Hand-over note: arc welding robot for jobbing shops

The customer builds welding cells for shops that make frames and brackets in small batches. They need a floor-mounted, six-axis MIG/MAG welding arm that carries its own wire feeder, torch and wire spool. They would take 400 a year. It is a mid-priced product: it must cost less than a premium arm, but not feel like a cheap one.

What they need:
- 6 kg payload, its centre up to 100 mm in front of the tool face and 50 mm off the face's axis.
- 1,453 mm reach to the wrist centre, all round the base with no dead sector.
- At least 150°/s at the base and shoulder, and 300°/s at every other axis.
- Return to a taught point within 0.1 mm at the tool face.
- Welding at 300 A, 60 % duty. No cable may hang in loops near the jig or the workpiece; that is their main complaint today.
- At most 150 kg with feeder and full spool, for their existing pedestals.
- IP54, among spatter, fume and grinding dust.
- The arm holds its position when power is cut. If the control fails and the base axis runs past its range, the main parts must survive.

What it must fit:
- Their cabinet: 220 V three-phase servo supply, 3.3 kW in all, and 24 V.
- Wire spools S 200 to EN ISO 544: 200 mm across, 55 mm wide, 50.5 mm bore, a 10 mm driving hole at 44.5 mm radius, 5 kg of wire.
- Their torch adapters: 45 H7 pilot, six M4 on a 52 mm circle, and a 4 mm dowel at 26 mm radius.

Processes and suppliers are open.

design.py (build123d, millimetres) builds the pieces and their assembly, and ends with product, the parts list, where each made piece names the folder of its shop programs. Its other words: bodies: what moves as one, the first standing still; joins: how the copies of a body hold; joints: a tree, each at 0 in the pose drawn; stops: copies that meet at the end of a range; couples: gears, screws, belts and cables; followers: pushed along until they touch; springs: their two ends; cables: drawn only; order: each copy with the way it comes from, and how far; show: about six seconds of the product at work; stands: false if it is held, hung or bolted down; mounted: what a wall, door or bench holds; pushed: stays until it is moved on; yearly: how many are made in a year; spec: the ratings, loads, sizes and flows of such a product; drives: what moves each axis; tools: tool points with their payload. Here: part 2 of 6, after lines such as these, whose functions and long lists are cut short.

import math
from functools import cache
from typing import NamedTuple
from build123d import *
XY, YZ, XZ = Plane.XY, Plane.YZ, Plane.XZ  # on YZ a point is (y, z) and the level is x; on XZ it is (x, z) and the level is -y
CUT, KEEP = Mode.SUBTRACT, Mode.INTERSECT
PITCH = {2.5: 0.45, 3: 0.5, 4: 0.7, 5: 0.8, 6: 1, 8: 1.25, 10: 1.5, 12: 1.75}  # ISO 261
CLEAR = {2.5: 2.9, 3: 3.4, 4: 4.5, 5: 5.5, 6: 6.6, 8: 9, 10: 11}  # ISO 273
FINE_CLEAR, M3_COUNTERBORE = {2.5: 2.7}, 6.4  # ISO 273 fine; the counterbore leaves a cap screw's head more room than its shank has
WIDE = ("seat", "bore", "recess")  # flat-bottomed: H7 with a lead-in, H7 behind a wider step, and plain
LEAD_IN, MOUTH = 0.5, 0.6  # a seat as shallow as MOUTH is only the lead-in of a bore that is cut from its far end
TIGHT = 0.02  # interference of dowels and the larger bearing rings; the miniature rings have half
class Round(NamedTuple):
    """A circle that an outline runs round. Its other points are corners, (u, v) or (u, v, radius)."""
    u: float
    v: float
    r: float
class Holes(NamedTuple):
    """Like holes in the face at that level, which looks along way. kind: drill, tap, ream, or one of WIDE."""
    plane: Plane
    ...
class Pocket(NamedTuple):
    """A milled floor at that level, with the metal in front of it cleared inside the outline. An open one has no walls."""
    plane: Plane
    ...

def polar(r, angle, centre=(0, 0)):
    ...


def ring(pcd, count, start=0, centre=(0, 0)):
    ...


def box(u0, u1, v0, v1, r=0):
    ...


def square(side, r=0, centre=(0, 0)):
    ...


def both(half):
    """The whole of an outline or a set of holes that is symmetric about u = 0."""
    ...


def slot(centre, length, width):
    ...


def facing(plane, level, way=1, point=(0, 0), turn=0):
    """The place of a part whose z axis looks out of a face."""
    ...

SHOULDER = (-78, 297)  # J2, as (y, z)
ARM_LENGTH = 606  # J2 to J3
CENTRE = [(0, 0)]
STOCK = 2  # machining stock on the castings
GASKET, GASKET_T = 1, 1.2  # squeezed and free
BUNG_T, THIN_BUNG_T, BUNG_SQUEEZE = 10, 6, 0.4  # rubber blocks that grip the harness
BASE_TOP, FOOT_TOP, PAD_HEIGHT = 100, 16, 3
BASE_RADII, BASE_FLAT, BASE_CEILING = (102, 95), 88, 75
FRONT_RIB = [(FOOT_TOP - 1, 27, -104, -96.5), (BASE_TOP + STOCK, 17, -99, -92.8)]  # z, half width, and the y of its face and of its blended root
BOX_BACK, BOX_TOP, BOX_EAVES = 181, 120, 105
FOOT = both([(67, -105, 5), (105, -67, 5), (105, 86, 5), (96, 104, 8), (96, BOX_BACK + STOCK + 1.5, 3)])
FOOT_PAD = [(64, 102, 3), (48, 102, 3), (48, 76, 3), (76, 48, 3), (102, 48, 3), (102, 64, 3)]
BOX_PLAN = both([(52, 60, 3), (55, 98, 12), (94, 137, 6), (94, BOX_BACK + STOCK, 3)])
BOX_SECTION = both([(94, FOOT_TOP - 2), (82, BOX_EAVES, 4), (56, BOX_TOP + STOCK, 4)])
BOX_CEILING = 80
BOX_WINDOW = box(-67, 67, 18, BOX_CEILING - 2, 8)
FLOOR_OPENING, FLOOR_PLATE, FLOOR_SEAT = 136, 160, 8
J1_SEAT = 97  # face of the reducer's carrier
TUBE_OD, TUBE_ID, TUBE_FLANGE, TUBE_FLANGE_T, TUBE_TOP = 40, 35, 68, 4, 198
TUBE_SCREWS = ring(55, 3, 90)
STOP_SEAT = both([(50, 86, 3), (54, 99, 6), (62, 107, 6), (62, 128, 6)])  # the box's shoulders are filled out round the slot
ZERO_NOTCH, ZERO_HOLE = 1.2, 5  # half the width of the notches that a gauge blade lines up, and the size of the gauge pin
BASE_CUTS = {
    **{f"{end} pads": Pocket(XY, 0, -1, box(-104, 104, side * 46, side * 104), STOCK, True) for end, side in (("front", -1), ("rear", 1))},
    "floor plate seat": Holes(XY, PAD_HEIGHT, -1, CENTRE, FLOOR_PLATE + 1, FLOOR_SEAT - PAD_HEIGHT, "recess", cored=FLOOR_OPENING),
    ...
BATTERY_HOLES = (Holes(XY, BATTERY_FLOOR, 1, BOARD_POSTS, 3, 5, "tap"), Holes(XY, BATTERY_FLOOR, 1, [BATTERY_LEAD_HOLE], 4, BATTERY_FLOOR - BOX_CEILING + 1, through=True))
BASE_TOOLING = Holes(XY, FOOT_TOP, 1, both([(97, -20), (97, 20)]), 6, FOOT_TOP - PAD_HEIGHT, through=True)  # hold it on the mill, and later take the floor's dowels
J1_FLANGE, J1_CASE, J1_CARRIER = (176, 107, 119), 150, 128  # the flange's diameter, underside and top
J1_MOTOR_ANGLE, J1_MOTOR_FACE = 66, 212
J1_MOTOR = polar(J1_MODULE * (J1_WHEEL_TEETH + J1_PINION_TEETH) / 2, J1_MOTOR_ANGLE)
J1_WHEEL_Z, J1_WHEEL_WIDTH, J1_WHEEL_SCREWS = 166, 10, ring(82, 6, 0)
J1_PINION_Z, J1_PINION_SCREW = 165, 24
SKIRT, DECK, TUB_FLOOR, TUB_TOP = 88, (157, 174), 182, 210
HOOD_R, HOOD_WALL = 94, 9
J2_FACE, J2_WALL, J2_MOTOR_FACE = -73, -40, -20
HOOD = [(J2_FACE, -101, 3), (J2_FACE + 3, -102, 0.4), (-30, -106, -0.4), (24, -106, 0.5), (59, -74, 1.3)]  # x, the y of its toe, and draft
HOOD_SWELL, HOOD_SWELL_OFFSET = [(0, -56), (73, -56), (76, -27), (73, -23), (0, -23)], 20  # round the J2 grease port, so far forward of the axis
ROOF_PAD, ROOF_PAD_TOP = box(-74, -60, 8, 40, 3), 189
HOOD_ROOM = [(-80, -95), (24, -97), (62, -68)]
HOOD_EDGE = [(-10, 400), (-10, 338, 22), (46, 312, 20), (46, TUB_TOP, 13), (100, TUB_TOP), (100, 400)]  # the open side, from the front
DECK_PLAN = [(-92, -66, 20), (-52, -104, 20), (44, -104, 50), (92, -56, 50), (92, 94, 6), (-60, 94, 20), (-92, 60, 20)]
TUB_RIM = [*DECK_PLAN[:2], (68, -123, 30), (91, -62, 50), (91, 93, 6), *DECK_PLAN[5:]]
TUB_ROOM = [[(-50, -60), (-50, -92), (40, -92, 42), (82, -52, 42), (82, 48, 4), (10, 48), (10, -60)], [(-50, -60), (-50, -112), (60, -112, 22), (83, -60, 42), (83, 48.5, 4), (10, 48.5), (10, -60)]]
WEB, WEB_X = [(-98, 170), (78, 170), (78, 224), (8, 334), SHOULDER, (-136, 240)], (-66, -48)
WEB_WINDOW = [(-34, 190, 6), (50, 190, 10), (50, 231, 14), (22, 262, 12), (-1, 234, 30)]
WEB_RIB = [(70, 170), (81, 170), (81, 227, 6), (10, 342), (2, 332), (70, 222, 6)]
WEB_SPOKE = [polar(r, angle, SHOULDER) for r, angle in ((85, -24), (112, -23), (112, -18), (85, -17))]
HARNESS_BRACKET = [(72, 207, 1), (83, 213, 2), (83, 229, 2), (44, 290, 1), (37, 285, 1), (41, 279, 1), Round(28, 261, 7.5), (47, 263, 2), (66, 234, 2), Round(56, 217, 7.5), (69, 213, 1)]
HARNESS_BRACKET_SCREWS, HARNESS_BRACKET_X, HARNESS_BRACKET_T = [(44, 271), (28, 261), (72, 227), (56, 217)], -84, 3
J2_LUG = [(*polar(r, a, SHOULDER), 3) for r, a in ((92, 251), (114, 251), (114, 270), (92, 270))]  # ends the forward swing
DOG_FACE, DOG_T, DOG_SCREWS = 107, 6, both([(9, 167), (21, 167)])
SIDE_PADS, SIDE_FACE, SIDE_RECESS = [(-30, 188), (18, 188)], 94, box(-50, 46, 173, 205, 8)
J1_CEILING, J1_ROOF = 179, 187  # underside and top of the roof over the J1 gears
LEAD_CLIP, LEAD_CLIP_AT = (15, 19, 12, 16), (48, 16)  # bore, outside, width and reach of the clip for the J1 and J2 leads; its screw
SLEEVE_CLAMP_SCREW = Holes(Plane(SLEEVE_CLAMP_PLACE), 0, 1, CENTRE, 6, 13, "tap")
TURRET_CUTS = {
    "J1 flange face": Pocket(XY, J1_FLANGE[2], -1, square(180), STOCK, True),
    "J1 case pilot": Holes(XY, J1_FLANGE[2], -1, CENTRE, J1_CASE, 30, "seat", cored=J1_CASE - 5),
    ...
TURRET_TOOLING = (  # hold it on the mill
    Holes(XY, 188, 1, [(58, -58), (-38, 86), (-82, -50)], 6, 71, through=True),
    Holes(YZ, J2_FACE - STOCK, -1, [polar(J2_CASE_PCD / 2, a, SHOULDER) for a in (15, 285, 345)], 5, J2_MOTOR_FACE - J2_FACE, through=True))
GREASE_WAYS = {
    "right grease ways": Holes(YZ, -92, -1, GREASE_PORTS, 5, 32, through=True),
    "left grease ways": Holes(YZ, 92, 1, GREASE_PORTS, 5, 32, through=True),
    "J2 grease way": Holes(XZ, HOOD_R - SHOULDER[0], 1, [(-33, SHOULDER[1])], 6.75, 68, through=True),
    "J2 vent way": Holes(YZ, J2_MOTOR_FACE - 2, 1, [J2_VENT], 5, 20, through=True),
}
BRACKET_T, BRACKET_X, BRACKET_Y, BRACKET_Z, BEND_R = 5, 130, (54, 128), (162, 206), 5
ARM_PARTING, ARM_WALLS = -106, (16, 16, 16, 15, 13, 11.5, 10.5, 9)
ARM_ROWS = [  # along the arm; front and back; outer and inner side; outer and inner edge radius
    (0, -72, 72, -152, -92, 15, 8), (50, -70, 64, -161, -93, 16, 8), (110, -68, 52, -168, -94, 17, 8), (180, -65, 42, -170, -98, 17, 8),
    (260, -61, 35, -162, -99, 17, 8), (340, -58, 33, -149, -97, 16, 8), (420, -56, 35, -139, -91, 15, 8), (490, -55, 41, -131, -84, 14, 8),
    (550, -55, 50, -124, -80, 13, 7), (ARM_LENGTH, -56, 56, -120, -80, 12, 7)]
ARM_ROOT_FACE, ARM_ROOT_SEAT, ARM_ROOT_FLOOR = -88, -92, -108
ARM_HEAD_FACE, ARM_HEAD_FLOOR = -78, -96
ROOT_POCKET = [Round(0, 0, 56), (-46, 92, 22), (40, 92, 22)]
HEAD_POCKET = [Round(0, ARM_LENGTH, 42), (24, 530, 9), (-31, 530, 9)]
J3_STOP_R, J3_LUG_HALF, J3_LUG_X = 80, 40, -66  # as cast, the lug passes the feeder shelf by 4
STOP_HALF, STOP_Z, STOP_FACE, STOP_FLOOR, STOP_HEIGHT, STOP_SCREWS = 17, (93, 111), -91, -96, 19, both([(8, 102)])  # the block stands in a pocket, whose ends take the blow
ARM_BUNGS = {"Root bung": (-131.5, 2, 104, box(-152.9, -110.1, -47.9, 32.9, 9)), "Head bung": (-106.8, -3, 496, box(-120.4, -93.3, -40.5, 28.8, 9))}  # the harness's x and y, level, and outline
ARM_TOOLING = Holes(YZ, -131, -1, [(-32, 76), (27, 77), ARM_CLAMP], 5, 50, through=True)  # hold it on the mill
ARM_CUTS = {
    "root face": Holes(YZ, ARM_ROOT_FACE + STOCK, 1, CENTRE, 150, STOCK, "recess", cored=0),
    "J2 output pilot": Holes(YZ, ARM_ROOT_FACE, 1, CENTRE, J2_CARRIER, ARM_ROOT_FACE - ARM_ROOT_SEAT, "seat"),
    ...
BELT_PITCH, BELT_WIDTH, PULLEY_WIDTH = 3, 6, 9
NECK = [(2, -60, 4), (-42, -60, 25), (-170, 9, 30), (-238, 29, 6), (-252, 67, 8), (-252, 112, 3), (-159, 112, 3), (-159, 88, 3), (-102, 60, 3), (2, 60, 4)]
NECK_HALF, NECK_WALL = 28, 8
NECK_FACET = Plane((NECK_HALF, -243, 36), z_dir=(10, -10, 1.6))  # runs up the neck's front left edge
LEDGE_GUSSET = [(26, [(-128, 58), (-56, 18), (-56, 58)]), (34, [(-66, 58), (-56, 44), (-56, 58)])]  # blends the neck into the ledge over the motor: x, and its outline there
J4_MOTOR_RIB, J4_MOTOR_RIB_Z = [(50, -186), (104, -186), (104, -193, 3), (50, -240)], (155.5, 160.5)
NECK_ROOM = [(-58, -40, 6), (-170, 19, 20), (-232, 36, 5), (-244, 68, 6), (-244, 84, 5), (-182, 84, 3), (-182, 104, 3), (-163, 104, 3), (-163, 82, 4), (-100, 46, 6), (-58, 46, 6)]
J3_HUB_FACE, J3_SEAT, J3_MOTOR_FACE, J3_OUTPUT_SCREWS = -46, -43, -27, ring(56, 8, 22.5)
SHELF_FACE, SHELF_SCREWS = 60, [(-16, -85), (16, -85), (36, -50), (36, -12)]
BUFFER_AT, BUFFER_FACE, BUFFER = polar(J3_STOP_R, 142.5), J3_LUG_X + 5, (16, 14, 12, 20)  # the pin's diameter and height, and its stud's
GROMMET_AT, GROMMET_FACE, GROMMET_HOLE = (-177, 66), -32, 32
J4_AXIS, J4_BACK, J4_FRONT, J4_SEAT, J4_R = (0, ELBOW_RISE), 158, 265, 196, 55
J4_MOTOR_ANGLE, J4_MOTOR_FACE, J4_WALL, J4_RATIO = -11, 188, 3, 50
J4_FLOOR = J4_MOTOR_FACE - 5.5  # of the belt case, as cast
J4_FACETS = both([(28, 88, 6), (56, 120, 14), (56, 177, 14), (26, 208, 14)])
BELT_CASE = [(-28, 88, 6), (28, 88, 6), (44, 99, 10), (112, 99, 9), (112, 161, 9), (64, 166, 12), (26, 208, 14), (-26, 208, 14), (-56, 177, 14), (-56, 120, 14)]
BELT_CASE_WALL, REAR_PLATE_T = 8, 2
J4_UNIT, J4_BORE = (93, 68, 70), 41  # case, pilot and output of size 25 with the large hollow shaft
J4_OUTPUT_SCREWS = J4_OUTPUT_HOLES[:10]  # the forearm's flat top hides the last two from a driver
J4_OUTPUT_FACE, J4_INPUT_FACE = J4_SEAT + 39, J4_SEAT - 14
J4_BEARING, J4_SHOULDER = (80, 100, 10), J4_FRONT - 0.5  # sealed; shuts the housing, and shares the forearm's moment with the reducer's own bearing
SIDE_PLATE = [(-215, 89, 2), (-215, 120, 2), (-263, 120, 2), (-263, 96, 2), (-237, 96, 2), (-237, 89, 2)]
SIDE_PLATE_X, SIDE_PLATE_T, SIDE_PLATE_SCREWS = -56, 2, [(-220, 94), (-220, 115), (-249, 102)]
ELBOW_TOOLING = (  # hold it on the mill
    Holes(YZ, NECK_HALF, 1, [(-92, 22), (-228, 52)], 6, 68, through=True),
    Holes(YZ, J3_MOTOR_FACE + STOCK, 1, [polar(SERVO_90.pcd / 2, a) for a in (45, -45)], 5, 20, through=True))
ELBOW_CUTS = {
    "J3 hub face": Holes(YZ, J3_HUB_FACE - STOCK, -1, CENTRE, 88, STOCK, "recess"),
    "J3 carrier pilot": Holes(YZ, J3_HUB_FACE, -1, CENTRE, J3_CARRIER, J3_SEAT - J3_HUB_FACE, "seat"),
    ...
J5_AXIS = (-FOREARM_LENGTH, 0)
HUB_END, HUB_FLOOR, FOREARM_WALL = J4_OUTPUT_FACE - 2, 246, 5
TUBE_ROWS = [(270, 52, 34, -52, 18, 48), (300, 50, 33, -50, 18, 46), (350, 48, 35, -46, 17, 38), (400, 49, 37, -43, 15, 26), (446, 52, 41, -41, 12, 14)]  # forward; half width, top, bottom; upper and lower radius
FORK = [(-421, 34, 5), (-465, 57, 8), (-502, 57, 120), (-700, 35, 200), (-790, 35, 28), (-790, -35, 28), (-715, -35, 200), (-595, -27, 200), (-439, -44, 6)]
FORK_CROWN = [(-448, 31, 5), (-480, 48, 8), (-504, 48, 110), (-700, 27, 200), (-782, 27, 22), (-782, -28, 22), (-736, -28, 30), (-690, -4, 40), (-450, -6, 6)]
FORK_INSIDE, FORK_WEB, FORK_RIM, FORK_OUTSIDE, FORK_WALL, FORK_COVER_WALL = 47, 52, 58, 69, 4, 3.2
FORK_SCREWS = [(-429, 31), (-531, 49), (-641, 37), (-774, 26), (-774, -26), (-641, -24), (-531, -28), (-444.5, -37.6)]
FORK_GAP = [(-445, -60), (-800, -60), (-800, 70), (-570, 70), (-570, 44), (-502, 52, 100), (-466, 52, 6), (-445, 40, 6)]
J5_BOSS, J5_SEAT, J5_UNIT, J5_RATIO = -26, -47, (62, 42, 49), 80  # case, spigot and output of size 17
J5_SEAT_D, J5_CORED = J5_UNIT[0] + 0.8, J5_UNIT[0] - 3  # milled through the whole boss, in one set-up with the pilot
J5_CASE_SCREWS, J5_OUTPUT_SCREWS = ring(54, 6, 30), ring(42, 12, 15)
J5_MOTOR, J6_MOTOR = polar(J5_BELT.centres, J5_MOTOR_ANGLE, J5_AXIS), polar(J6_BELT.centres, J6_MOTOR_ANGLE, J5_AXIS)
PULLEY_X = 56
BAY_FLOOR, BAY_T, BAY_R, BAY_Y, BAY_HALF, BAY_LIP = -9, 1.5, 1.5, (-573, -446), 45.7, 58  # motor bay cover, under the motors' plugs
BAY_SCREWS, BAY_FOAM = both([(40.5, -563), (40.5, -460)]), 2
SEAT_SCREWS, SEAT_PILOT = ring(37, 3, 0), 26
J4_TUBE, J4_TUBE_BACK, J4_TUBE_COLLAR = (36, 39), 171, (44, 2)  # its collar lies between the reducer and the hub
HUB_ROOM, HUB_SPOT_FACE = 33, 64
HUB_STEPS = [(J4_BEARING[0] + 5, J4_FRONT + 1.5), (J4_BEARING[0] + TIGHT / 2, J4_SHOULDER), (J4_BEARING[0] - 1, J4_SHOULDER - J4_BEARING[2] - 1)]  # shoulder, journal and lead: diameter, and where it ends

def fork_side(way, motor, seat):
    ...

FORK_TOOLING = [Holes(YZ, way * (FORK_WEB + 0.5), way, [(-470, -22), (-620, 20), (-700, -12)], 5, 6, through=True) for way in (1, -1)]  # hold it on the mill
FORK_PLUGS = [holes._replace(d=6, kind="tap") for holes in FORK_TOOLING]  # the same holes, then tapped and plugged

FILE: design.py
FOREARM_CUTS = {
    **{"left " + name: cut for name, cut in fork_side(1, J6_MOTOR, Holes(YZ, FORK_WEB + STOCK, 1, [J5_AXIS], 48, STOCK, "recess")).items()},
    "input seat pilot's mouth": Holes(YZ, FORK_WEB, 1, [J5_AXIS], SEAT_PILOT, MOUTH, "seat"),
    "input seat screws": Holes(YZ, FORK_WEB, 1, [(J5_AXIS[0] + u, v) for u, v in SEAT_SCREWS], 3, 5, "tap", True),
    **{"right " + name: cut for name, cut in fork_side(-1, J5_MOTOR, Holes(YZ, -FORK_WEB - STOCK, -1, [J5_AXIS], 48, STOCK, "recess")).items()},
    "J5 case pilot": Holes(YZ, -FORK_WEB, -1, [J5_AXIS], J5_UNIT[1], 7, "seat", True),
    "input seat pilot": Holes(YZ, FORK_INSIDE, -1, [J5_AXIS], SEAT_PILOT, FORK_WEB - FORK_INSIDE, "bore", True),
    "J5 case screws": Holes(YZ, -FORK_WEB - STOCK, -1, [(J5_AXIS[0] + u, v) for u, v in J5_CASE_SCREWS], CLEAR[3], 9, through=True, sink=(6.5, STOCK), above=1),
    "hub face": Pocket(XZ, HUB_END, -1, square(86), STOCK + 1.5, True),
    "J4 output pilot": Holes(XZ, HUB_END, -1, CENTRE, J4_UNIT[2], 2, "seat"),
    "guide tube collar": Holes(XZ, J4_OUTPUT_FACE, -1, CENTRE, J4_TUBE_COLLAR[0] + 1, J4_TUBE_COLLAR[1], "recess"),
    "guide tube seat": Holes(XZ, J4_OUTPUT_FACE + J4_TUBE_COLLAR[1], -1, CENTRE, J4_TUBE[1], HUB_FLOOR + STOCK - J4_OUTPUT_FACE - J4_TUBE_COLLAR[1], "seat", True),
    "J4 output screws": Holes(XZ, J4_OUTPUT_FACE, -1, J4_OUTPUT_SCREWS, CLEAR[4], 13, through=True),
    "bay cover screws": Holes(XY, BAY_FLOOR, -1, BAY_SCREWS, 3, 7, "tap"),
    "J4 zero notch": Pocket(YZ, 2 - J4_R, -1, slot((-J4_FRONT - 4, 0), 12, 2 * ZERO_NOTCH), 2),
    "J5 zero mark": Holes(XZ, 792.5, 1, [(-31, 0)], 3, 2.5),
}
COVER_SEAT, PULLEY_GAP = 63.5, 1.8  # under the screws' heads; between the pulleys and the cover's milled reliefs

# ---------------------------------------------------------------- wrist
CHEEK_X, GEAR_CASE_X, GEAR_COVER_X, GEAR_FLOOR = (-24, -16), (30, 40), 45.5, 32.5
WRIST_TOP, CAP_TOP, CAP_BOTTOM, FLANGE_FACE = -37, -63, -71, -76
NIP = 0.2  # the J6 bearing's rings (10 +0 -0.12 wide) stand so far out of their seats, so cap and ring gear always clamp them
WRIST_BOTTOM = CAP_TOP + NIP
WRIST_PLAN = [(-36, -17, 12), (-22, -35, 12), (21, -35, 12), (40, -20), (40, 20), (21, 35, 12), (-22, 35, 12), (-36, 17, 12)]
CAP_PLAN = [(-36, -17, 12), (-22, -35, 12), (21, -35, 12), (39, -20, 12), (39, 20, 12), (21, 35, 12), (-22, 35, 12), (-36, 17, 12)]
CHEEK, CHEEK_SCREWS = [Round(0, 0, 30), (-33, WRIST_TOP - 2), (33, WRIST_TOP - 2)], [(-20, -28.5), (-20, 28.5)]
CHEEK_PINS = [(-20, -21), (-20, 21)]  # line the cheek up with the support bearing
CHEEK_DIAMOND = (3, 5, 5, 0.8)  # the second is a diamond pin, which gives 0.05 each way toward the first: diameter, shank, head and land
CHEEK_RIB = 4  # stands along the cheek's front edge
GEAR_CASE = [Round(0, 0, 20), (-20, WRIST_BOTTOM), (20, WRIST_BOTTOM)]
# The J6 spur meshes have 0.06 of play as cut, and the bevels are shimmed to 0.02: at most 10 minutes of arc at the flange, and 0.12 at the wire
# The bevel's straight teeth push the pinion outward with 18 N, through the tail shim, which sets the mesh; the head shim takes up the end play
# At rated torque and top speed the 608 carries 455 N of its 3300 (7400 h) and the 695 122 of its 1080; at the peak they bear half their static ratings or less
SHIM = 0.2
J6_MODULE, J6_TEETH, J6_GEAR_X, J6_GEAR_WIDTH = 1, (17, 20, 24), 33, 6  # input pinion, idler and wheel
IDLER_Z = -J6_MODULE * (J6_TEETH[0] + J6_TEETH[1]) / 2
BEVEL_Z = IDLER_Z - J6_MODULE * (J6_TEETH[1] + J6_TEETH[2]) / 2
BEVEL_MODULE, BEVEL_TEETH, BEVEL_FACE, BEVEL_SHIFT = 0.8, (12, 60), 5.5, 0.35
GEAR_ROOM = [Round(0, 0, 11), Round(0, BEVEL_Z, 14.2)]
GEAR_COVER_SCREWS, GEAR_COVER_TOP_SCREWS, GEAR_COVER_PIN = both([(16, -14), (15.5, -57)]), both([polar(16.7, 45)]), (17, -28)
GEAR_GASKET = 0.3  # oil-proof gasket paper
GEAR_COVER_FACE = GEAR_CASE_X[1] + GEAR_GASKET
GEAR_COVER_T, RING_GEAR_ROOM = GEAR_COVER_X - GEAR_COVER_FACE, 10.5
GREASE_BYPASS = both([polar(11.8, -30, (0, BEVEL_Z))])  # two ways beside the pinion's bearing join the spur gears' room to the ring gear's
J6_BEARING, SUPPORT_BEARING, BEARING_608, BEARING_624, BEARING_686, BEARING_695 = (35, 60, 10), (20, 27, 4), (8, 22, 7), (4, 13, 5), (6, 13, 5), (5, 13, 4)
J6_BEARING_TOP, J6_SHOULDER, BUSH_SEAT, BUSH_BORE = CAP_TOP + J6_BEARING[2], 53, 24, 19
SNUG = 0.003  # on the radius: a small journal is so much over (k5) or under (g5). Each bearing is pressed on one ring, by that ring, and its other ring slides
CAP_SCREWS, ZERO_PIN = [polar(34.5, side * a) for side in (1, -1) for a in (36, 60, 150)], (34.5, -8)
RING_GEAR_SCREWS, RING_GEAR_SEAT, RING_GEAR_WEB = ring(29.5, 6, 30), J6_BEARING_TOP - 2, J6_BEARING_TOP + 3.5
TOOL_SCREWS, TOOL_PIN, TOOL_PILOT, FLANGE_T = ring(52, 6, 30), (26, 0), 45, 10  # tool face: six M4 10 deep, a 45 H7 pilot and a dowel of 4
FLANGE_SHOULDER, FLANGE_END, MOUNT_PILOT = CAP_TOP - FLANGE_FACE, RING_GEAR_SEAT - NIP - FLANGE_FACE, 26
TOOL_FLANGE = [(23, 0), (29.5, 0), (30, 0.5), (30, 9.5), (29.5, FLANGE_T), (21, FLANGE_T), (21, FLANGE_SHOULDER), (J6_BEARING[0] / 2, FLANGE_SHOULDER), (J6_BEARING[0] / 2, FLANGE_END - 0.3), (J6_BEARING[0] / 2 - 0.3, FLANGE_END),
               (BUSH_SEAT / 2 + 0.5, FLANGE_END), (BUSH_SEAT / 2, FLANGE_END - 1), (BUSH_SEAT / 2, 4), (TOOL_PILOT / 2, 4), (TOOL_PILOT / 2, 0.5)]
SPACER_T, SLEEVE_D, SLEEVE_COLLAR = 4, 6, 1.5  # spacer, sleeves and a ceramic dowel keep the welding current off the flange
SPACER = [(MOUNT_PILOT / 2 + 0.5, 0), (31, 0), (31.5, 0.5), (31.5, SPACER_T), (22.48, SPACER_T), (22.48, 7), (22, 7.5), (MOUNT_PILOT / 2 + 0.5, 7.5), (MOUNT_PILOT / 2, 7), (MOUNT_PILOT / 2, 0.5)]
WRIST_BUSH = [(BUSH_BORE / 2, -37), (11.3, -37), (11.8, -36.5), (11.8, -7.6), (12.35, -6), (12.35, 0), (13.7, 0), (13.7, 1.5), (13.2, 2), (BUSH_BORE / 2 + 1.5, 2), (BUSH_BORE / 2, -1)]
WRIST_BUSH_GROOVES = (BUSH_SEAT / 2, -5.55, 0), (10.75, -23.1, -20.9)  # radius and ends: one leaves a barb under the wrist's roof, and one takes the O-ring that keeps the grease in
INPUT_BEARINGS, INPUT_BORE = (41.5, 50), BEARING_686[1] - TIGHT / 2
INPUT_SEAL, INPUT_SEAL_X = (6, 12, 2), 47.3  # between the bearings: keeps the grease off the belt
INPUT_SEAT = [(6.8, 41.5), (9.6, 41.5), (10 - SNUG, 41.9), (10 - SNUG, 45.5), (11.5, 45.5), (11.5, 47), (12.6, 47), (12.99, 47.4), (12.99, FORK_WEB), (23, FORK_WEB), (23, 54.5), (22.5, 55), (6.8, 55), (INPUT_BORE / 2, 54.7), (INPUT_BORE / 2, 50), (INPUT_SEAL[1] / 2, 50), (INPUT_SEAL[1] / 2, 46.5), (BEARING_686[1] / 2, 46.5), (BEARING_686[1] / 2, 41.8)]
INPUT_JOURNAL, INPUT_END, IDLER_JOURNAL, WHEEL_BORE = BEARING_686[0] + 2 * SNUG, BEARING_686[0] - 2 * SNUG, BEARING_624[0] - 2 * SNUG, BEARING_608[0] - 2 * SNUG
INPUT_SHAFT = [(0, 33), (9.2, 33), (9.5, 33.3), (9.5, 39.2), (9.2, 39.5), (4, 39.5), (4, 41.5), (INPUT_JOURNAL / 2, 41.5), (INPUT_JOURNAL / 2, 46.5), (INPUT_END / 2, 47), (INPUT_END / 2, 64.6), (2.6, 65), (0, 65)]
IDLER_BORE, IDLER_SEAT = BEARING_624[1] - TIGHT / 2, 5.2
IDLER_BEARING_X, IDLER_SPACER = J6_GEAR_X + IDLER_SEAT - BEARING_624[2], (4.1, 6, 2)
IDLER = [(6.8, 0), (10.7, 0), (11, 0.3), (11, 5.7), (10.7, 6), (5.7, 6), (5.7, IDLER_SEAT), (IDLER_BORE / 2, IDLER_SEAT), (IDLER_BORE / 2, 0.3)]
IDLER_PIN = [(0, 30), (1.7, 30), (2.01, 30.3), (2.01, GEAR_FLOOR), (2.7, GEAR_FLOOR), (2.7, IDLER_BEARING_X), (IDLER_JOURNAL / 2, IDLER_BEARING_X), (IDLER_JOURNAL / 2, 43.7), (1.7, 44), (0, 44)]
J6_WHEEL = [(4.3, -0.5), (5.2, -0.5), (5.2, 0), (12.7, 0), (13, 0.3), (13, 5.7), (12.7, 6), (4.3, 6), (WHEEL_BORE / 2, 5.7), (WHEEL_BORE / 2, -0.2)]
WRIST_CUTS = {
    "J6 bearing seat": Holes(XY, WRIST_BOTTOM, -1, CENTRE, J6_BEARING[1], J6_BEARING[2] - NIP, "seat"),
    "ring gear room": Holes(XY, J6_BEARING_TOP, -1, CENTRE, J6_SHOULDER, RING_GEAR_ROOM, "recess"),
    "cable bush seat": Holes(XY, J6_BEARING_TOP + RING_GEAR_ROOM, -1, CENTRE, BUSH_SEAT, 6, "seat", True),
    "cap screws": Holes(XY, WRIST_BOTTOM, -1, CAP_SCREWS, 3, 8, "tap"),
    "cheek screws": Holes(XY, WRIST_BOTTOM, -1, CHEEK_SCREWS, CLEAR[4], 26, through=True, sink=(7.5, 7)),
    "cheek groove": Pocket(XY, WRIST_TOP - 2, 1, box(CHEEK_X[0] - 0.02, CHEEK_X[1] + 0.02, -42, 42, 3.2), 2),
    "cheek pins": Holes(XY, WRIST_TOP - 2, 1, CHEEK_PINS, 3 - TIGHT, 5, "ream"),
    "front ledge": Pocket(XZ, 34, 1, box(-14, 26, -41.5, WRIST_TOP + 3, 2.2), 1),
    "front panel": Pocket(XZ, 34, 1, box(-14, 10, -51, -43.5, 2.2), 1),
    "gear room": Pocket(YZ, GEAR_FLOOR, 1, GEAR_ROOM, GEAR_CASE_X[1] - GEAR_FLOOR),
    "grease bypass": Holes(YZ, GEAR_FLOOR, 1, GREASE_BYPASS, 4, 12, "recess"),
    "bevel pinion room": Holes(YZ, GEAR_FLOOR, 1, [(0, BEVEL_Z)], 18, 16, "recess"),
    "bevel pinion bearing": Holes(YZ, GEAR_FLOOR, 1, [(0, BEVEL_Z)], BEARING_608[1], BEARING_608[2], "seat", cored=18),
    "idler pin": Holes(YZ, GEAR_FLOOR, 1, [(0, IDLER_Z)], 4, 2.5, "ream", True),
    "cover pin": Holes(YZ, GEAR_CASE_X[1], 1, [GEAR_COVER_PIN], 3 - TIGHT, 5, "ream"),
    "cover screws": Holes(YZ, GEAR_CASE_X[1], 1, GEAR_COVER_SCREWS, 3, 6.5, "tap"),
    "cover top screws": Holes(YZ, GEAR_CASE_X[1], 1, GEAR_COVER_TOP_SCREWS, 2.5, 6.5, "tap"),
}
WRIST_GREASE = (Holes(XZ, -GEAR_CASE[0].r, -1, [(35.5, -5)], 4, 9.5, "tap", True), Holes(XZ, -35, -1, [(0, -47.5)], 4, 10, "tap", True))  # in at the spur gears, out at the ring gear
CHEEK_CUTS = {
    "inner face": Pocket(YZ, CHEEK_X[1], 1, box(-27, 42, WRIST_TOP - 11, 39, 5.5), CHEEK_RIB),
    "over the rib": Pocket(YZ, CHEEK_X[1], 1, box(-40, -14, 6, 30, 5.5), CHEEK_RIB),
    "under the rib": Pocket(YZ, CHEEK_X[1], 1, box(-42, -14, WRIST_TOP - 14, WRIST_TOP + 0.2, 5.5), CHEEK_RIB),
    "window": Holes(YZ, CHEEK_X[1], 1, CENTRE, 33, 8, "recess", True),
    "output screws": Holes(YZ, CHEEK_X[1], 1, J5_OUTPUT_SCREWS, CLEAR[3], 8, through=True, sink=(6, 3.2)),
    "output pilot": Holes(YZ, CHEEK_X[0], -1, CENTRE, J5_UNIT[2], 2, "seat", cored=33),
    "foot screws": Holes(XY, WRIST_TOP - 2, -1, CHEEK_SCREWS, 4, 10, "tap"),
    "foot pins": Holes(XY, WRIST_TOP - 2, -1, CHEEK_PINS, 3, 6, "ream"),
    "zero pin": Holes(XZ, CHEEK[0].r, 1, [(sum(CHEEK_X) / 2, 0)], 3 - TIGHT, 3.5, "ream", above=0.5),  # faces the forearm's mark with the wrist square
}
GEAR_COVER_CUTS = {
    "pinion way": Holes(YZ, GEAR_COVER_X, 1, CENTRE, 24.5, GEAR_COVER_T, "recess", True),
    "support bearing": Holes(YZ, GEAR_COVER_X, 1, CENTRE, SUPPORT_BEARING[1] - TIGHT, SUPPORT_BEARING[2], "seat", cored=24.5),
    "screws": Holes(YZ, GEAR_COVER_X, 1, GEAR_COVER_SCREWS, CLEAR[3], GEAR_COVER_T, through=True, sink=(6, 3.2)),
    "top screws": Holes(YZ, GEAR_COVER_X, 1, GEAR_COVER_TOP_SCREWS, FINE_CLEAR[2.5], GEAR_COVER_T, through=True, sink=(4.8, 2.7)),  # the close holes keep the heads off their narrow counterbores
    "idler pin": Holes(YZ, GEAR_COVER_X, 1, [(0, IDLER_Z)], 4, GEAR_COVER_T, "ream", True),
    "cover pin": Holes(YZ, GEAR_COVER_X, 1, [GEAR_COVER_PIN], 3.02, GEAR_COVER_T, "ream", True),
    "tail bearing relief": Holes(YZ, GEAR_COVER_FACE, -1, [(0, BEVEL_Z)], 10, BEARING_695[2] - GEAR_GASKET + 0.4, "recess"),
    "tail bearing": Holes(YZ, GEAR_COVER_FACE, -1, [(0, BEVEL_Z)], BEARING_695[1], BEARING_695[2] - GEAR_GASKET, "seat", cored=10),
}
CAP_CUTS = {
    "shoulder bore": Holes(XY, CAP_BOTTOM, -1, CENTRE, J6_SHOULDER, 8, "recess", True),
    "flange room": Holes(XY, CAP_BOTTOM, -1, CENTRE, 60.6, 5.5, "recess", cored=J6_SHOULDER),
    "screws": Holes(XY, CAP_BOTTOM, -1, CAP_SCREWS, CLEAR[3], 8, through=True, sink=(M3_COUNTERBORE, 3.2)),
    "zero pin": Holes(XY, CAP_BOTTOM, -1, [ZERO_PIN], 3 - TIGHT, 8, "ream", True),
}

# ---------------------------------------------------------------- torch
TORCH_FACE = FLANGE_FACE - SPACER_T
BOOT = [(38, 0), (38, -11), (36.8, -11.5), (36.5, -29), (35.2, -30), (35.2, -36), (34, -37), (33.6, -42), (32.5, -43), (31.5, -49), (26, -57), (22.5, -65), (21, -73), (15.5, -74), (15.5, -95), (10.5, -103), (5.8, -103),
        (5.8, -100), (12.2, -96), (12.2, -72), (18, -70), (23, -56), (29, -47), (33, -30), (33, -11), (31.3, -9), (31.3, 0)]
NECK_D, NECK_SOCKET, NECK_STRAIGHT, NECK_R, NECK_BEND, NECK_TIP, NOZZLE = 11, -80, -134, 60, 22, 99, (12.6, 44)


# ---------------------------------------------------------------- features that the pieces are built from
def border(points, inset=0):
    """An outline, moved inward by inset: (start, middle, end) of the arc at each of its points; all alike at a sharp corner."""
    spots, count = [complex(*p[:2]) for p in points], len(points)
    hand = -1 if sum((a.conjugate() * b).imag for a, b in zip(spots, spots[1:] + spots[:1])) < -1e-6 else 1
    radii = [p.r if isinstance(p, Round) else 0 for p in points]
    sides = []  # the outward normal of each straight, and its distance from the origin
    for k in range(count):
        run = spots[(k + 1) % count] - spots[k]
        lean = (radii[k] - radii[(k + 1) % count]) / abs(run)
        normal = run / abs(run) * complex(lean, -hand * math.sqrt(1 - lean**2))
        sides.append((normal, (normal.conjugate() * spots[k]).real + radii[k] - inset))
    arcs = []
    for k, point in enumerate(points):
        (n0, c0), (n1, c1) = sides[k - 1], sides[k]
        turn = (n0.conjugate() * n1).imag
        if radii[k]:
            centre, r, middle = spots[k], radii[k] - inset, (n1 - n0) * -1j * hand
        else:
            r = point[2] if len(point) > 2 else 0
            r = r and (max(r - inset, 0.5) if turn * hand > 0 else -max(r + inset, 0.5))
            centre, middle = 1j * (n0 * (c1 - r) - n1 * (c0 - r)) / turn, n0 + n1
        arcs.append([(p.real, p.imag) for p in (centre + r * n0, centre + r * middle / abs(middle), centre + r * n1)])
    return arcs


def outline(points, inset=0):
    arcs, edges = border(points, inset), []
    for (start, middle, end), following in zip(arcs, arcs[1:] + arcs[:1]):
        if math.dist(start, end) > 1e-6:
            edges.append(Edge.make_three_point_arc(start, middle, end))
        if math.dist(end, following[0]) > 1e-6:
            edges.append(Edge.make_line(end, following[0]))
    return Face(Wire(edges))


def slab(plane, points, *levels, mode=Mode.ADD):
    """An outline carried from level to level; a level (where, inset) gives draft or a chamfer."""
    levels = [level if isinstance(level, tuple) else (level, 0) for level in levels]
    faces = [plane.offset(where) * outline(points, inset) for where, inset in levels]
    if len(levels) == 2 and levels[0][1] == levels[1][1]:
        extrude(faces[0], levels[1][0] - levels[0][0], dir=plane.z_dir, mode=mode)
    else:
        loft(faces, ruled=True, mode=mode)


def spun(profile, place=Location()):
    return Solid.revolve(XZ * outline(profile), 360, Axis.Z).moved(place)


def turned(profile, place=Location(), mode=Mode.ADD):
    """A revolve of (radius, z) points about the z axis of place."""
    add(spun(profile, place), mode=mode)


def disc(plane, points, d, start, end, mode=Mode.ADD, end_d=None):
    profile = [(0, start), (d / 2, start), ((end_d or d) / 2, end), (0, end)]
    add([spun(profile, facing(plane, 0, 1, p)) for p in points], mode=mode)


def drilled_depth(holes):
    """How deep the drill's full diameter goes."""
    return holes.depth + (0 if holes.through else {"tap": 3 * PITCH.get(holes.d, 0), "ream": 1}.get(holes.kind, 0))


def drill_size(holes):
    return round(holes.d - {"tap": PITCH.get(holes.d, 0), "ream": 0.2 + holes.d % 0.05}.get(holes.kind, 0), 2)


def hole_profile(holes):
    r, top, end = holes.d / 2, holes.above, -holes.depth - 0.01 * holes.through
    if len(holes.sink) == 2:
        mouth = [(holes.sink[0] / 2, top), (holes.sink[0] / 2, -holes.sink[1]), (r, -holes.sink[1])]
    elif holes.sink or holes.kind == "seat":
        wide = holes.sink[0] / 2 if holes.sink else r + (LEAD_IN if holes.d > 30 else 0.3)
        mouth = [*[(wide, top)] * bool(top), (wide, 0), (r, r - wide)]
    else:
        mouth = [(r, top)]
    if holes.through or holes.kind in WIDE:
        return [(0, top), *mouth, (r, end), (0, end)]
    core, deep = drill_size(holes) / 2, -drilled_depth(holes)
    return [(0, top), *mouth, (r, end), *[(core, end), (core, deep)] * (deep < end), (0, deep - core * math.tan(math.radians(20)))]


def places(holes, lift=0):
    return [facing(holes.plane, holes.level + holes.way * lift, holes.way, p) for p in holes.points]


def taken(cut):
    """The solids that a set of holes or a pocket takes away."""
    if isinstance(cut, Pocket):
        return [Solid.extrude(cut.plane.offset(cut.level) * outline(cut.outline, -3 * cut.open), cut.plane.z_dir * cut.way * (cut.above + 0.01))]
    return [spun(hole_profile(cut), place) for place in places(cut)]


def machine(*cuts):
    """Takes holes and pockets out of the piece."""
    if cuts:
        add([solid for cut in cuts for solid in taken(cut)], mode=CUT)


def pierce(plane, points, d, start, end):
    disc(plane, points, d, start, end, CUT)


def gear_outline(module, teeth, backlash):
    """Involute teeth of 20 degrees with rounded roots; the first stands on +x."""
    pitch = module * teeth / 2
    base, tip, root = pitch * math.cos(math.radians(20)), pitch + module, pitch - 1.25 * module

    def half(r):
        roll = lambda at: math.sqrt(max(at**2 / base**2 - 1, 0)) - math.acos(min(base / at, 1))
        return math.degrees((math.pi * module / 4 - backlash / 2) / pitch + roll(pitch) - roll(r))

    start = root + 0.38 * module
    foot = min(half(start) + math.degrees(0.33 * module / root), 170 / teeth)
    flank = [(root, foot), (root + 0.11 * module, half(start) + 0.32 * (foot - half(start))), (start, half(start)), *((r, half(r)) for r in (pitch - 0.4 * module, pitch, pitch + 0.5 * module, tip))]
    edges = []
    for k in range(teeth):
        path = [*(polar(r, 360 * k / teeth - a) for r, a in flank), polar(tip, 360 * k / teeth), *(polar(r, 360 * k / teeth + a) for r, a in flank[::-1]), polar(root, 360 * (k + 0.5) / teeth), polar(root, 360 * (k + 1) / teeth - foot)]
        edges += [Edge.make_spline([Vector(p) for p in path[:7]]), Edge.make_three_point_arc(*path[6:9]), Edge.make_spline([Vector(p) for p in path[8:15]]), Edge.make_three_point_arc(*path[14:])]
    return Face(Wire(edges))


def cut_teeth(module, teeth, start, end, backlash):
    gaps = Face(Wire.make_circle(module * (teeth / 2 + 3)), [gear_outline(module, teeth, backlash).outer_wire()])
    extrude(XY.offset(start - 0.1) * gaps, end - start + 0.2, dir=(0, 0, 1), mode=CUT)


def keyway(bore, width, depth, start, end):
    slab(XY, box(0, bore / 2 + depth, -width / 2, width / 2), start, end, mode=CUT)


# ---------------------------------------------------------------- base
def base_drum():
    """The flared drum with its two flats."""
    start, end = FOOT_TOP - 1, BASE_TOP + STOCK
    with BuildPart(mode=Mode.PRIVATE) as drum:
        disc(XY, CENTRE, 2 * BASE_RADII[0], start, end, end_d=2 * BASE_RADII[1])
        slab(XY, box(-BASE_FLAT, BASE_FLAT, -120, 120), (start, -2), (end, 0), mode=KEEP)
    return drum.part


def base_box():
    with BuildPart(mode=Mode.PRIVATE) as housing:
        slab(XY, BOX_PLAN, (10, -1), (BOX_EAVES, 0.8), (BOX_TOP + STOCK + 1, 12))
        slab(XZ, BOX_SECTION, -200, 0, mode=KEEP)
    return housing.part


@cache
def base_skin():
    with BuildPart() as skin:
        add(base_box())
        slab(XY, STOP_SEAT, BOX_EAVES - 3, (BOX_TOP + STOCK, 0.6))
        disc(XY, CENTRE, 186, BASE_TOP + STOCK, 130, CUT, end_d=190)  # room for the turret's skirt
        add(base_drum())
        loft([XY.offset(z) * outline(both([(half, front, 5), (half + 5, root, 8), (half + 16, root + 8), (half, -70)])) for z, half, front, root in FRONT_RIB], ruled=True)
        disc(XY, [(-52, 84), (52, 84)], 16, FOOT_TOP - 1, BASE_TOP + STOCK, end_d=12)  # beads where box and drum meet
        slab(XY, FOOT, PAD_HEIGHT, (FOOT_TOP - 1.5, 0.4), (FOOT_TOP, 1.8))
        for quarter in range(4):
            slab(XY.rotated((0, 0, 90 * quarter)), FOOT_PAD, (-STOCK, -1), (PAD_HEIGHT, -1.5))
    return skin.part


@cache
def base_room():
    with BuildPart() as room:
        slab(XY, both([(26, 50, 6), (30, 116, 12), (69, 152, 6), (69, BOX_BACK - 13, 6)]), FOOT_TOP + 2, (62, 1))
        fillet(room.edges().group_by(Axis.Z)[0] + room.edges().group_by(Axis.Z)[-1], 3)
        slab(XY, both([(29, 122, 6), (57, 147, 6), (57, BOX_BACK - 16, 6)]), 56, (BOX_CEILING, 1))
        fillet(room.edges().group_by(Axis.Z)[-1], 3)
        turned([(0, FOOT_TOP), (FLOOR_OPENING / 2, FOOT_TOP), (FLOOR_OPENING / 2 - 2, BASE_CEILING, 3), (0, BASE_CEILING)])
        disc(XY, CENTRE, FLOOR_OPENING - 2, -25, FOOT_TOP, end_d=FLOOR_OPENING)
        disc(XY, CENTRE, 31, BASE_CEILING - 5, BASE_TOP + 25, end_d=28)
        slab(XZ, BOX_WINDOW, -BOX_BACK - 10, -150)
    return room.part


def make_base():
    with BuildPart() as base:
        add(base_skin())
        add(base_room(), mode=CUT)
        machine(*BASE_CUTS.values(), *BATTERY_HOLES, BASE_TOOLING)
    return base.part

# ---------------------------------------------------------------- turret
@cache
def turret_casting():
    with BuildPart() as turret:
        loft([XY.offset(z) * outline(plan, inset) for z, plan, inset in ((DECK[0], DECK_PLAN, 3), (DECK[0] + 3, DECK_PLAN, 0), (DECK[1] + 2, DECK_PLAN, 0.3), (TUB_TOP, TUB_RIM, 0))], ruled=True)  # deck and tub
        slab(XZ, [(-100, DECK[1] - 0.6), (30, DECK[1] + 1), (30, 220), (-100, 220)], -100, 130, mode=CUT)
        loft([YZ.offset(x) * outline([Round(*SHOULDER, HOOD_R), (toe, 176), (toe, 160), (-60, 160)], inset) for x, toe, inset in HOOD], ruled=True)
        loft([YZ.offset(x) * outline([Round(*SHOULDER, HOOD_R - HOOD_WALL), (toe, TUB_FLOOR, 3), (-56, TUB_FLOOR, 3)]) for x, toe in HOOD_ROOM], ruled=True, mode=CUT)
        loft([XY.offset(z) * outline(plan) for z, plan in zip((TUB_FLOOR, TUB_TOP + 1), TUB_ROOM)], ruled=True, mode=CUT)
        slab(XZ, HOOD_EDGE, 50, 190, mode=CUT)
        slab(YZ, box(-112, 40, TUB_TOP, 400), 20, 100, mode=CUT)
        slab(YZ, [(-112, 400), (-112, 220), (-90, TUB_FLOOR + 1), (40, TUB_FLOOR + 1), (40, 400)], -10, 31, mode=CUT)
        disc(YZ, [SHOULDER], 180, J2_FACE - STOCK, J2_MOTOR_FACE - 2)  # drum round the J2 reducer
        turned(HOOD_SWELL, facing(YZ, 0, 1, (SHOULDER[0] - HOOD_SWELL_OFFSET, SHOULDER[1])))
        slab(YZ, square(131, 26, SHOULDER), J2_MOTOR_FACE - 4, J2_MOTOR_FACE + STOCK)
        slab(YZ, WEB, *WEB_X)
        slab(YZ, WEB_RIB, (-72, 0.5), -57, (-42, 0.5))
        slab(YZ, WEB_SPOKE, WEB_X[0] + 1, (-72, 1))
        slab(YZ, WEB_WINDOW, (-80, -3), (WEB_X[0], -3), WEB_X[0] + 3, WEB_X[1] - 3, (WEB_X[1], -3), (-40, -3), mode=CUT)  # with broken edges
        slab(YZ, HARNESS_BRACKET, (WEB_X[0] + 1, -1), (HARNESS_BRACKET_X - STOCK, -0.2))
        slab(YZ, J2_LUG, WEB_X[0] + 1, (-88, 0.5))
        disc(XY, CENTRE, 2 * SKIRT, J1_FLANGE[2] - STOCK, DECK[0] + 1)
        turned([(0, 170), (84, 170), (83, J1_ROOF, 6), (44, J1_ROOF, 4), (42, 200, 3), (0, 200)])  # roof of the J1 gears
        slab(XY, ROOF_PAD, TUB_FLOOR, (ROOF_PAD_TOP, 0.4))
        turned([(0, DECK[0] - 1), (44, DECK[0] - 1, 6), (44, 200), (0, 200)], Pos(*J1_MOTOR))
        slab(XY, square(93, 10, J1_MOTOR), (190, 3), 194, J1_MOTOR_FACE + STOCK)
        disc(XY, [LEAD_CLIP_AT], 20, 184, J1_MOTOR_FACE + STOCK, end_d=15)
        disc(SLEEVE_CLAMP_SCREW.plane, CENTRE, 20, -44, 0, end_d=16)  # post for the sleeve's clamp
        slab(YZ, box(*BRACKET_Y, BRACKET_Z[0], 202, 6), 70, (SIDE_FACE + STOCK, 0.5))
        slab(YZ, SIDE_RECESS, (89, 2), (SIDE_FACE, -1), mode=CUT)
        for pad in SIDE_PADS:
            slab(YZ, square(24, 5, pad), 80, (SIDE_FACE + STOCK, 1))
        slab(XZ, box(-31, 31, DECK[0] + 1, 174.5, 3), 98, DOG_FACE + STOCK)
        turned([(0, 110), (72.5, 110), (72.5, 147), (74, 149), (74, J1_CEILING, 3), (23, J1_CEILING), (23, 205), (0, 205)], mode=CUT)
        turned([(0, 163), (37, 163, 3), (37, 220), (0, 220)], Pos(*J1_MOTOR), CUT)
        turned([(0, -80), (70.5, -80), (70.5, J2_WALL), (52.5, J2_WALL), (52.5, -10), (0, -10)], facing(YZ, 0, 1, SHOULDER), CUT)
    return turret.part


def make_turret():
    with BuildPart() as turret:
        add(turret_casting())
        machine(*TURRET_CUTS.values(), *GREASE_WAYS.values(), *TURRET_TOOLING, SLEEVE_CLAMP_SCREW)
    return turret.part


# ---------------------------------------------------------------- lower arm
def arm_section(row, wall=0):
    """Flat sides with 1.5 degrees of draft from the parting."""
    z, front, back, outer, inner, r_outer, r_inner = row
    out, inward = (0.026 * abs(x - ARM_PARTING) for x in (outer, inner))
    points = [(outer, front + out, r_outer), (ARM_PARTING, front), (inner, front + inward, r_inner), (inner, back - inward, r_inner), (ARM_PARTING, back), (outer, back - out, r_outer)]
    return XY.offset(z) * (outline(box(outer + wall, inner - wall - 1, front + wall + 5, back - wall - 5, 9)) if wall else outline(points))


def arm_end(row, way):
    """The half drum that closes the arm about a joint's axis."""
    z, _, r, outer, inner, r_outer, r_inner = row
    out, inward = (0.026 * abs(x - ARM_PARTING) for x in (outer, inner))
    half = XY.offset(z) * outline([(outer, 0), (inner, 0), (inner, r - inward, r_inner), (ARM_PARTING, r), (outer, r - out, r_outer)])
    return Solid.revolve(half, 180, Axis((0, 0, z), (way, 0, 0)))


@cache
def arm_skin():
    with BuildPart() as skin:
        loft([arm_section(row) for row in ARM_ROWS])
        add([arm_end(ARM_ROWS[0], -1), arm_end(ARM_ROWS[-1], 1)])
        disc(YZ, CENTRE, 136, -100, ARM_ROOT_FACE + STOCK, end_d=135)
        disc(YZ, [(0, ARM_LENGTH)], 109.6, -90, ARM_HEAD_FACE + STOCK, end_d=109)
        slab(YZ, box(-29, 29, 88, 116, 5), -100, (STOP_FACE + STOCK, 0.6))
        lug = XZ * outline([(69, ARM_PARTING), (85, ARM_PARTING), (84, J3_LUG_X, 3), (70, J3_LUG_X, 3)])  # the elbow's buffer meets either end
        add(Solid.revolve(lug, 2 * J3_LUG_HALF, Axis.Z).moved(facing(YZ, 0, 1, (0, ARM_LENGTH), 270 - J3_LUG_HALF)))
        slab(YZ, box(-2, 2, ARM_LENGTH - 88, ARM_LENGTH - 66), J3_LUG_X - 5, (J3_LUG_X + 1, -1), mode=CUT)  # notch in the lug's middle
        panel = [(195, 14, -0.6), (260, 19, 1.5), (340, 20, 1.5), (420, 20, 1.5), (490, 21, 1.5), (550, 22, 1.5)]  # shallow channel along the outer side
        rows = {row[0]: row for row in ARM_ROWS} | {195: ARM_ROWS[3]}
        loft([XY.offset(z) * outline([(rows[z][3] + deep - 4, (rows[z][1] + rows[z][2]) / 2 + side * (half + 8)) if out else (rows[z][3] + deep, (rows[z][1] + rows[z][2]) / 2 + side * (half - 4)) for side, out in ((-1, 1), (-1, 0), (1, 0), (1, 1))]) for z, half, deep in panel], mode=CUT)
    return skin.part


@cache
def arm_pockets():
    with BuildPart() as pockets:
        slab(YZ, ROOT_POCKET, (ARM_ROOT_FLOOR - STOCK, -1), (-190, 0.5))
        slab(YZ, HEAD_POCKET, (ARM_HEAD_FLOOR, -1), (-150, 0.1))
    return pockets.part


@cache
def arm_room():
    with BuildPart() as room:
        loft([arm_section(row, wall) for row, wall in zip([(68, *ARM_ROWS[1][1:]), *ARM_ROWS[2:]], ARM_WALLS)])
        for _, _, z, edge in ARM_BUNGS.values():
            slab(XY, edge, (z, BUNG_SQUEEZE), (z + BUNG_T, BUNG_SQUEEZE))  # seat for a bung
        add(arm_pockets())
    return room.part


def make_lower_arm():
    with BuildPart() as arm:
        add(arm_skin())
        add(arm_room(), mode=CUT)
        machine(*ARM_CUTS.values(), ARM_TOOLING)
    return arm.part


# ---------------------------------------------------------------- elbow
def neck_room():
    with BuildPart(mode=Mode.PRIVATE) as room:
        slab(YZ, NECK_ROOM, NECK_WALL - NECK_HALF, NECK_HALF - NECK_WALL)
        fillet(room.edges().group_by(Axis.X)[0] + room.edges().group_by(Axis.X)[-1], 2.5)
        split(bisect_by=NECK_FACET.offset(-NECK_WALL), keep=Keep.BOTTOM)
    return room.part


def neck_skin():
    with BuildPart(mode=Mode.PRIVATE) as neck:
        slab(YZ, NECK, (-NECK_HALF, 3), (3 - NECK_HALF, 0.4), 0, (NECK_HALF - 3, 0.4), (NECK_HALF, 3))
        split(bisect_by=NECK_FACET, keep=Keep.BOTTOM)
    return neck.part


@cache
def elbow_casting():
    with BuildPart() as elbow:
        turned([(0, J4_BACK + 2), (66, J4_BACK + 2), (64, 205), (J4_R + 0.3, J4_FRONT - 6), (J4_R, J4_FRONT + STOCK), (0, J4_FRONT + STOCK)], facing(XZ, 0, 1, J4_AXIS))
        slab(XZ, J4_FACETS, (J4_BACK, 0.2), (J4_FRONT + 5, 0.2), mode=KEEP)
        slab(XZ, BELT_CASE, J4_BACK - STOCK, (J4_MOTOR_FACE - 1, 0.5), (J4_MOTOR_FACE + STOCK, 3))
        slab(XY, J4_MOTOR_RIB, *J4_MOTOR_RIB_Z)
        add(neck_skin())
        loft([YZ.offset(x) * outline(points) for x, points in (
            (-26, [(1, -58, 3), (-42, -58, 22), (-130, -6, 10), (-150, 58, 6), (1, 58, 3)]),
            (-44, [(1, -56, 3), (-40, -56, 20), (-56, -30, 10), (-56, 56, 6), (1, 56, 3)]))], ruled=True)  # flank that runs out to the hub
        slab(XY, box(-26, 48, -62, 3, 6), (50, 1), SHELF_FACE + STOCK)  # ledge over the motor
        loft([YZ.offset(x) * outline(points) for x, points in LEDGE_GUSSET], ruled=True)
        slab(XY, box(-25, 25, -97, -50, 6), 52, SHELF_FACE + STOCK)
        slab(YZ, box(-49, 60, -49, 49, 12), J3_MOTOR_FACE + STOCK, (60, -1.2), mode=CUT)
        slab(YZ, square(92, 10), (-44.5, 0.5), J3_MOTOR_FACE + STOCK)
        disc(YZ, CENTRE, 86, J3_HUB_FACE - STOCK, -40)
        disc(YZ, [BUFFER_AT], 21, BUFFER_FACE - STOCK, -30, end_d=26)
        disc(YZ, [GROMMET_AT], 40, GROMMET_FACE, -24, end_d=43)
        slab(YZ, SIDE_PLATE, (SIDE_PLATE_X - STOCK, -1), (-25, -1.6))
        disc(XY, [(0, -176)], 21, 200, 211)
        add(neck_room(), mode=CUT)
        slab(XY, box(-20, 20, -230, -178, 5), 0, 46, mode=CUT)  # window for the harness
        slab(XZ, BELT_CASE, (150, BELT_CASE_WALL), (J4_FLOOR, BELT_CASE_WALL + 0.5), mode=CUT)
        turned([(0, 170), (31.5, 170), (31.5, J4_SEAT + STOCK), (45.5, J4_SEAT + STOCK), (45.5, 275), (0, 275)], facing(XZ, 0, 1, J4_AXIS), CUT)
    return elbow.part


def make_elbow_housing():
    with BuildPart() as elbow:
        add(elbow_casting())
        machine(*ELBOW_CUTS.values(), *ELBOW_TOOLING)
    return elbow.part


# ---------------------------------------------------------------- forearm
def tube_section(row, wall=0):
    ahead, half, top, bottom, r_top, r_bottom = row
    return XZ.offset(ahead) * outline(both([(0, bottom), (half, bottom + 1.5, r_bottom), (half, top - 1.5, r_top), (0, top)]), wall)


def fork_pocket(way, floor, top, wall):
    """The room for a belt, with bosses for the cover's screws."""
    with BuildPart(mode=Mode.PRIVATE) as pocket:
        slab(YZ, FORK, (way * floor, wall + 0.4), (way * top, wall))
        disc(YZ, FORK_SCREWS, 9.4, way * (floor - 1), way * (top + 1), CUT, end_d=8.4)
    return pocket.part


def drafted_face(d, level):
    """A round face of the hub that falls by 1 degree each way from the parting."""
    with BuildPart(mode=Mode.PRIVATE) as face:
        disc(XZ, CENTRE, d, level - 2, level + 1)
        slab(XY, both([(0, 1.1 - level), (60, -level), (60, -level - 2)]), -60, 60, mode=KEEP)
    return face.part


@cache
def forearm_skin():
    rim = FORK_RIM + STOCK
    with BuildPart() as skin:
        loft([tube_section(row) for row in TUBE_ROWS])
        turned([(0, HUB_END - STOCK), (40 + STOCK, HUB_END - STOCK), (40 + STOCK, J4_FRONT - 0.5), (54.5, J4_FRONT - 0.5), (54.5, 272, 2), (33, 281, 14), (26, 296), (0, 296)], facing(XZ, 0))
        add([drafted_face(J4_BEARING[0] + 2 * STOCK, HUB_END - STOCK), drafted_face(109, J4_FRONT - 0.5)])
        slab(YZ, FORK, -rim, (0, -1.1), rim)
        for holes in FORK_TOOLING:
            add(fork_pocket(holes.way, FORK_WEB + STOCK, rim + 1, FORK_WALL), mode=CUT)
            disc(YZ, holes.points, 13, holes.level, holes.level + 2 * holes.way, CUT, end_d=16)
    return skin.part


def hub_room():
    """Round behind the output screws, and flat under the tube's top."""
    with BuildPart(mode=Mode.PRIVATE) as room:
        turned([(0, HUB_FLOOR + STOCK), (HUB_ROOM + 1, HUB_FLOOR + STOCK, 1.5), (HUB_ROOM, 280), (0, 280)], facing(XZ, 0))
        slab(YZ, [(-256, 40), (-272, 27.5), (-290, 27.5), (-290, 40)], -40, 40, mode=CUT)
    return room.part


@cache
def forearm_room():
    with BuildPart() as room:
        slab(YZ, FORK_GAP, -FORK_INSIDE, FORK_INSIDE)
        turned([(0, -50), (34.5, -50), (34.5, J5_BOSS), (J5_CORED / 2, J5_BOSS), (J5_CORED / 2, J5_SEAT + STOCK), (0, J5_SEAT + STOCK)], facing(YZ, 0, 1, J5_AXIS), CUT)  # boss round the J5 reducer
        slab(YZ, box(-792.5, -786.5, -5, 5, 1), -36, J5_BOSS - 0.5, mode=CUT)  # J5 zero mark
        for x, y in BAY_SCREWS:
            slab(XY, box(x - 4.5, x + 9, y - 5, y + 5, 3) if x > 0 else box(x - 9, x + 4.5, y - 5, y + 5, 3), BAY_FLOOR, BAY_FLOOR + 10.5, mode=CUT)
        loft([tube_section((278, 42, 33.5, -42, 24, 38), FOREARM_WALL), *(tube_section((row[0], row[1] - 2, *row[2:]), FOREARM_WALL) for row in TUBE_ROWS[1:])])
        add(hub_room())
    return room.part


def make_forearm():
    with BuildPart() as forearm:
        add(forearm_skin())
        add(forearm_room(), mode=CUT)
        for d, end in HUB_STEPS:
            turned(tube(d, 120, HUB_END - 4, end), facing(XZ, 0), CUT)
        turned([(d / 2 - LEAD_IN, HUB_END), (d / 2 + LEAD_IN, HUB_END), (d / 2 + LEAD_IN, HUB_END + 2 * LEAD_IN)], facing(XZ, 0), CUT)  # lead-in for the bearing
        pierce(XZ, CENTRE, HUB_SPOT_FACE, HUB_FLOOR, HUB_FLOOR + STOCK + 1)
        pierce(YZ, [J5_AXIS], J5_SEAT_D, J5_SEAT, J5_BOSS + 1)
        machine(*FOREARM_CUTS.values(), *FORK_PLUGS)
    return forearm.part


def fork_cover_cuts(way):
    inside = FORK_OUTSIDE - FORK_COVER_WALL
    relief = lambda at, d: Holes(YZ, way * inside, -way, [at], d, PULLEY_X + PULLEY_WIDTH + PULLEY_GAP - inside, "recess")
    return {
        "rim": Pocket(YZ, way * (FORK_RIM + GASKET), -way, FORK, STOCK, True),
        "motor pulley relief": relief(J6_MOTOR if way > 0 else J5_MOTOR, 33),
        "wrist pulley relief": relief(J5_AXIS, 51 if way > 0 else 33),
        "screws": Holes(YZ, way * FORK_OUTSIDE, way, FORK_SCREWS, CLEAR[3], FORK_OUTSIDE - FORK_RIM, through=True, sink=(6, FORK_OUTSIDE - COVER_SEAT)),
    }


@cache
def fork_cover_casting(way):
    rim, eaves = FORK_RIM + GASKET - STOCK, FORK_OUTSIDE - FORK_COVER_WALL
    face = lambda x, points, inset: YZ.offset(way * x) * outline(points, inset)
    with BuildPart(mode=Mode.PRIVATE) as room:
        loft([face(rim - 1, FORK, 3.4), face(eaves - 3.2, FORK, 3.7), face(eaves, FORK_CROWN, 1)], ruled=True)
        disc(YZ, FORK_SCREWS, 8.2, way * (rim - 2), way * FORK_OUTSIDE, CUT, end_d=9)
    with BuildPart() as cover:
        loft([face(rim, FORK, 0.2), face(eaves, FORK, 0), face(FORK_OUTSIDE, FORK_CROWN, 0)], ruled=True)
        add(room.part, mode=CUT)
    return cover.part


def make_fork_cover(way):
    with BuildPart() as cover:
        add(fork_cover_casting(way))
        machine(*fork_cover_cuts(way).values())
    return cover.part


def make_left_fork_cover():
    return make_fork_cover(1)


def make_right_fork_cover():
    return make_fork_cover(-1)


# ---------------------------------------------------------------- turned and toothed pieces
def revolved(profile, *cuts):
    with BuildPart() as piece:
        turned(profile)
        machine(*cuts)
    return piece.part


def grooved(profile, *grooves):
    with BuildPart() as piece:
        turned(profile)
        for r, start, end in grooves:
            turned(box(r, r + 2, start, end), mode=CUT)
    return piece.part


J1_TUBE_TOP = TUBE_TOP - J1_SEAT + TUBE_FLANGE_T
J1_TUBE = [(TUBE_ID / 2 + 1, 0), (TUBE_FLANGE / 2 - 0.5, 0), (TUBE_FLANGE / 2 - 0.02, 0.5), (TUBE_FLANGE / 2 - 0.02, TUBE_FLANGE_T), (TUBE_OD / 2, TUBE_FLANGE_T), (TUBE_OD / 2, J1_TUBE_TOP - 2.5),
           (TUBE_OD / 2 - 0.8, J1_TUBE_TOP), (TUBE_ID / 2 + 1.2, J1_TUBE_TOP), (TUBE_ID / 2 + 0.4, J1_TUBE_TOP - 1), (TUBE_ID / 2, J1_TUBE_TOP - 3), (TUBE_ID / 2, 1)]
J1_TUBE_HOLES = Holes(XY, TUBE_FLANGE_T, 1, TUBE_SCREWS, CLEAR[4], TUBE_FLANGE_T, through=True, sink=(9.2,))
J1_WHEEL_HOLES = Holes(XY, J1_WHEEL_WIDTH, 1, J1_WHEEL_SCREWS, CLEAR[5], J1_WHEEL_WIDTH, through=True, sink=(10, 5.2))
J1_PINION_HOLE = Holes(YZ, 18, 1, [(0, J1_PINION_SCREW)], 5, 7, "tap", True)
J4_TUBE_FACE, J4_TUBE_END = J4_OUTPUT_FACE + J4_TUBE_COLLAR[1] - J4_TUBE_BACK, HUB_FLOOR + 5 - J4_TUBE_BACK
J4_TUBE_IN, J4_TUBE_OUT = J4_TUBE[0] / 2, J4_TUBE[1] / 2 - 0.03
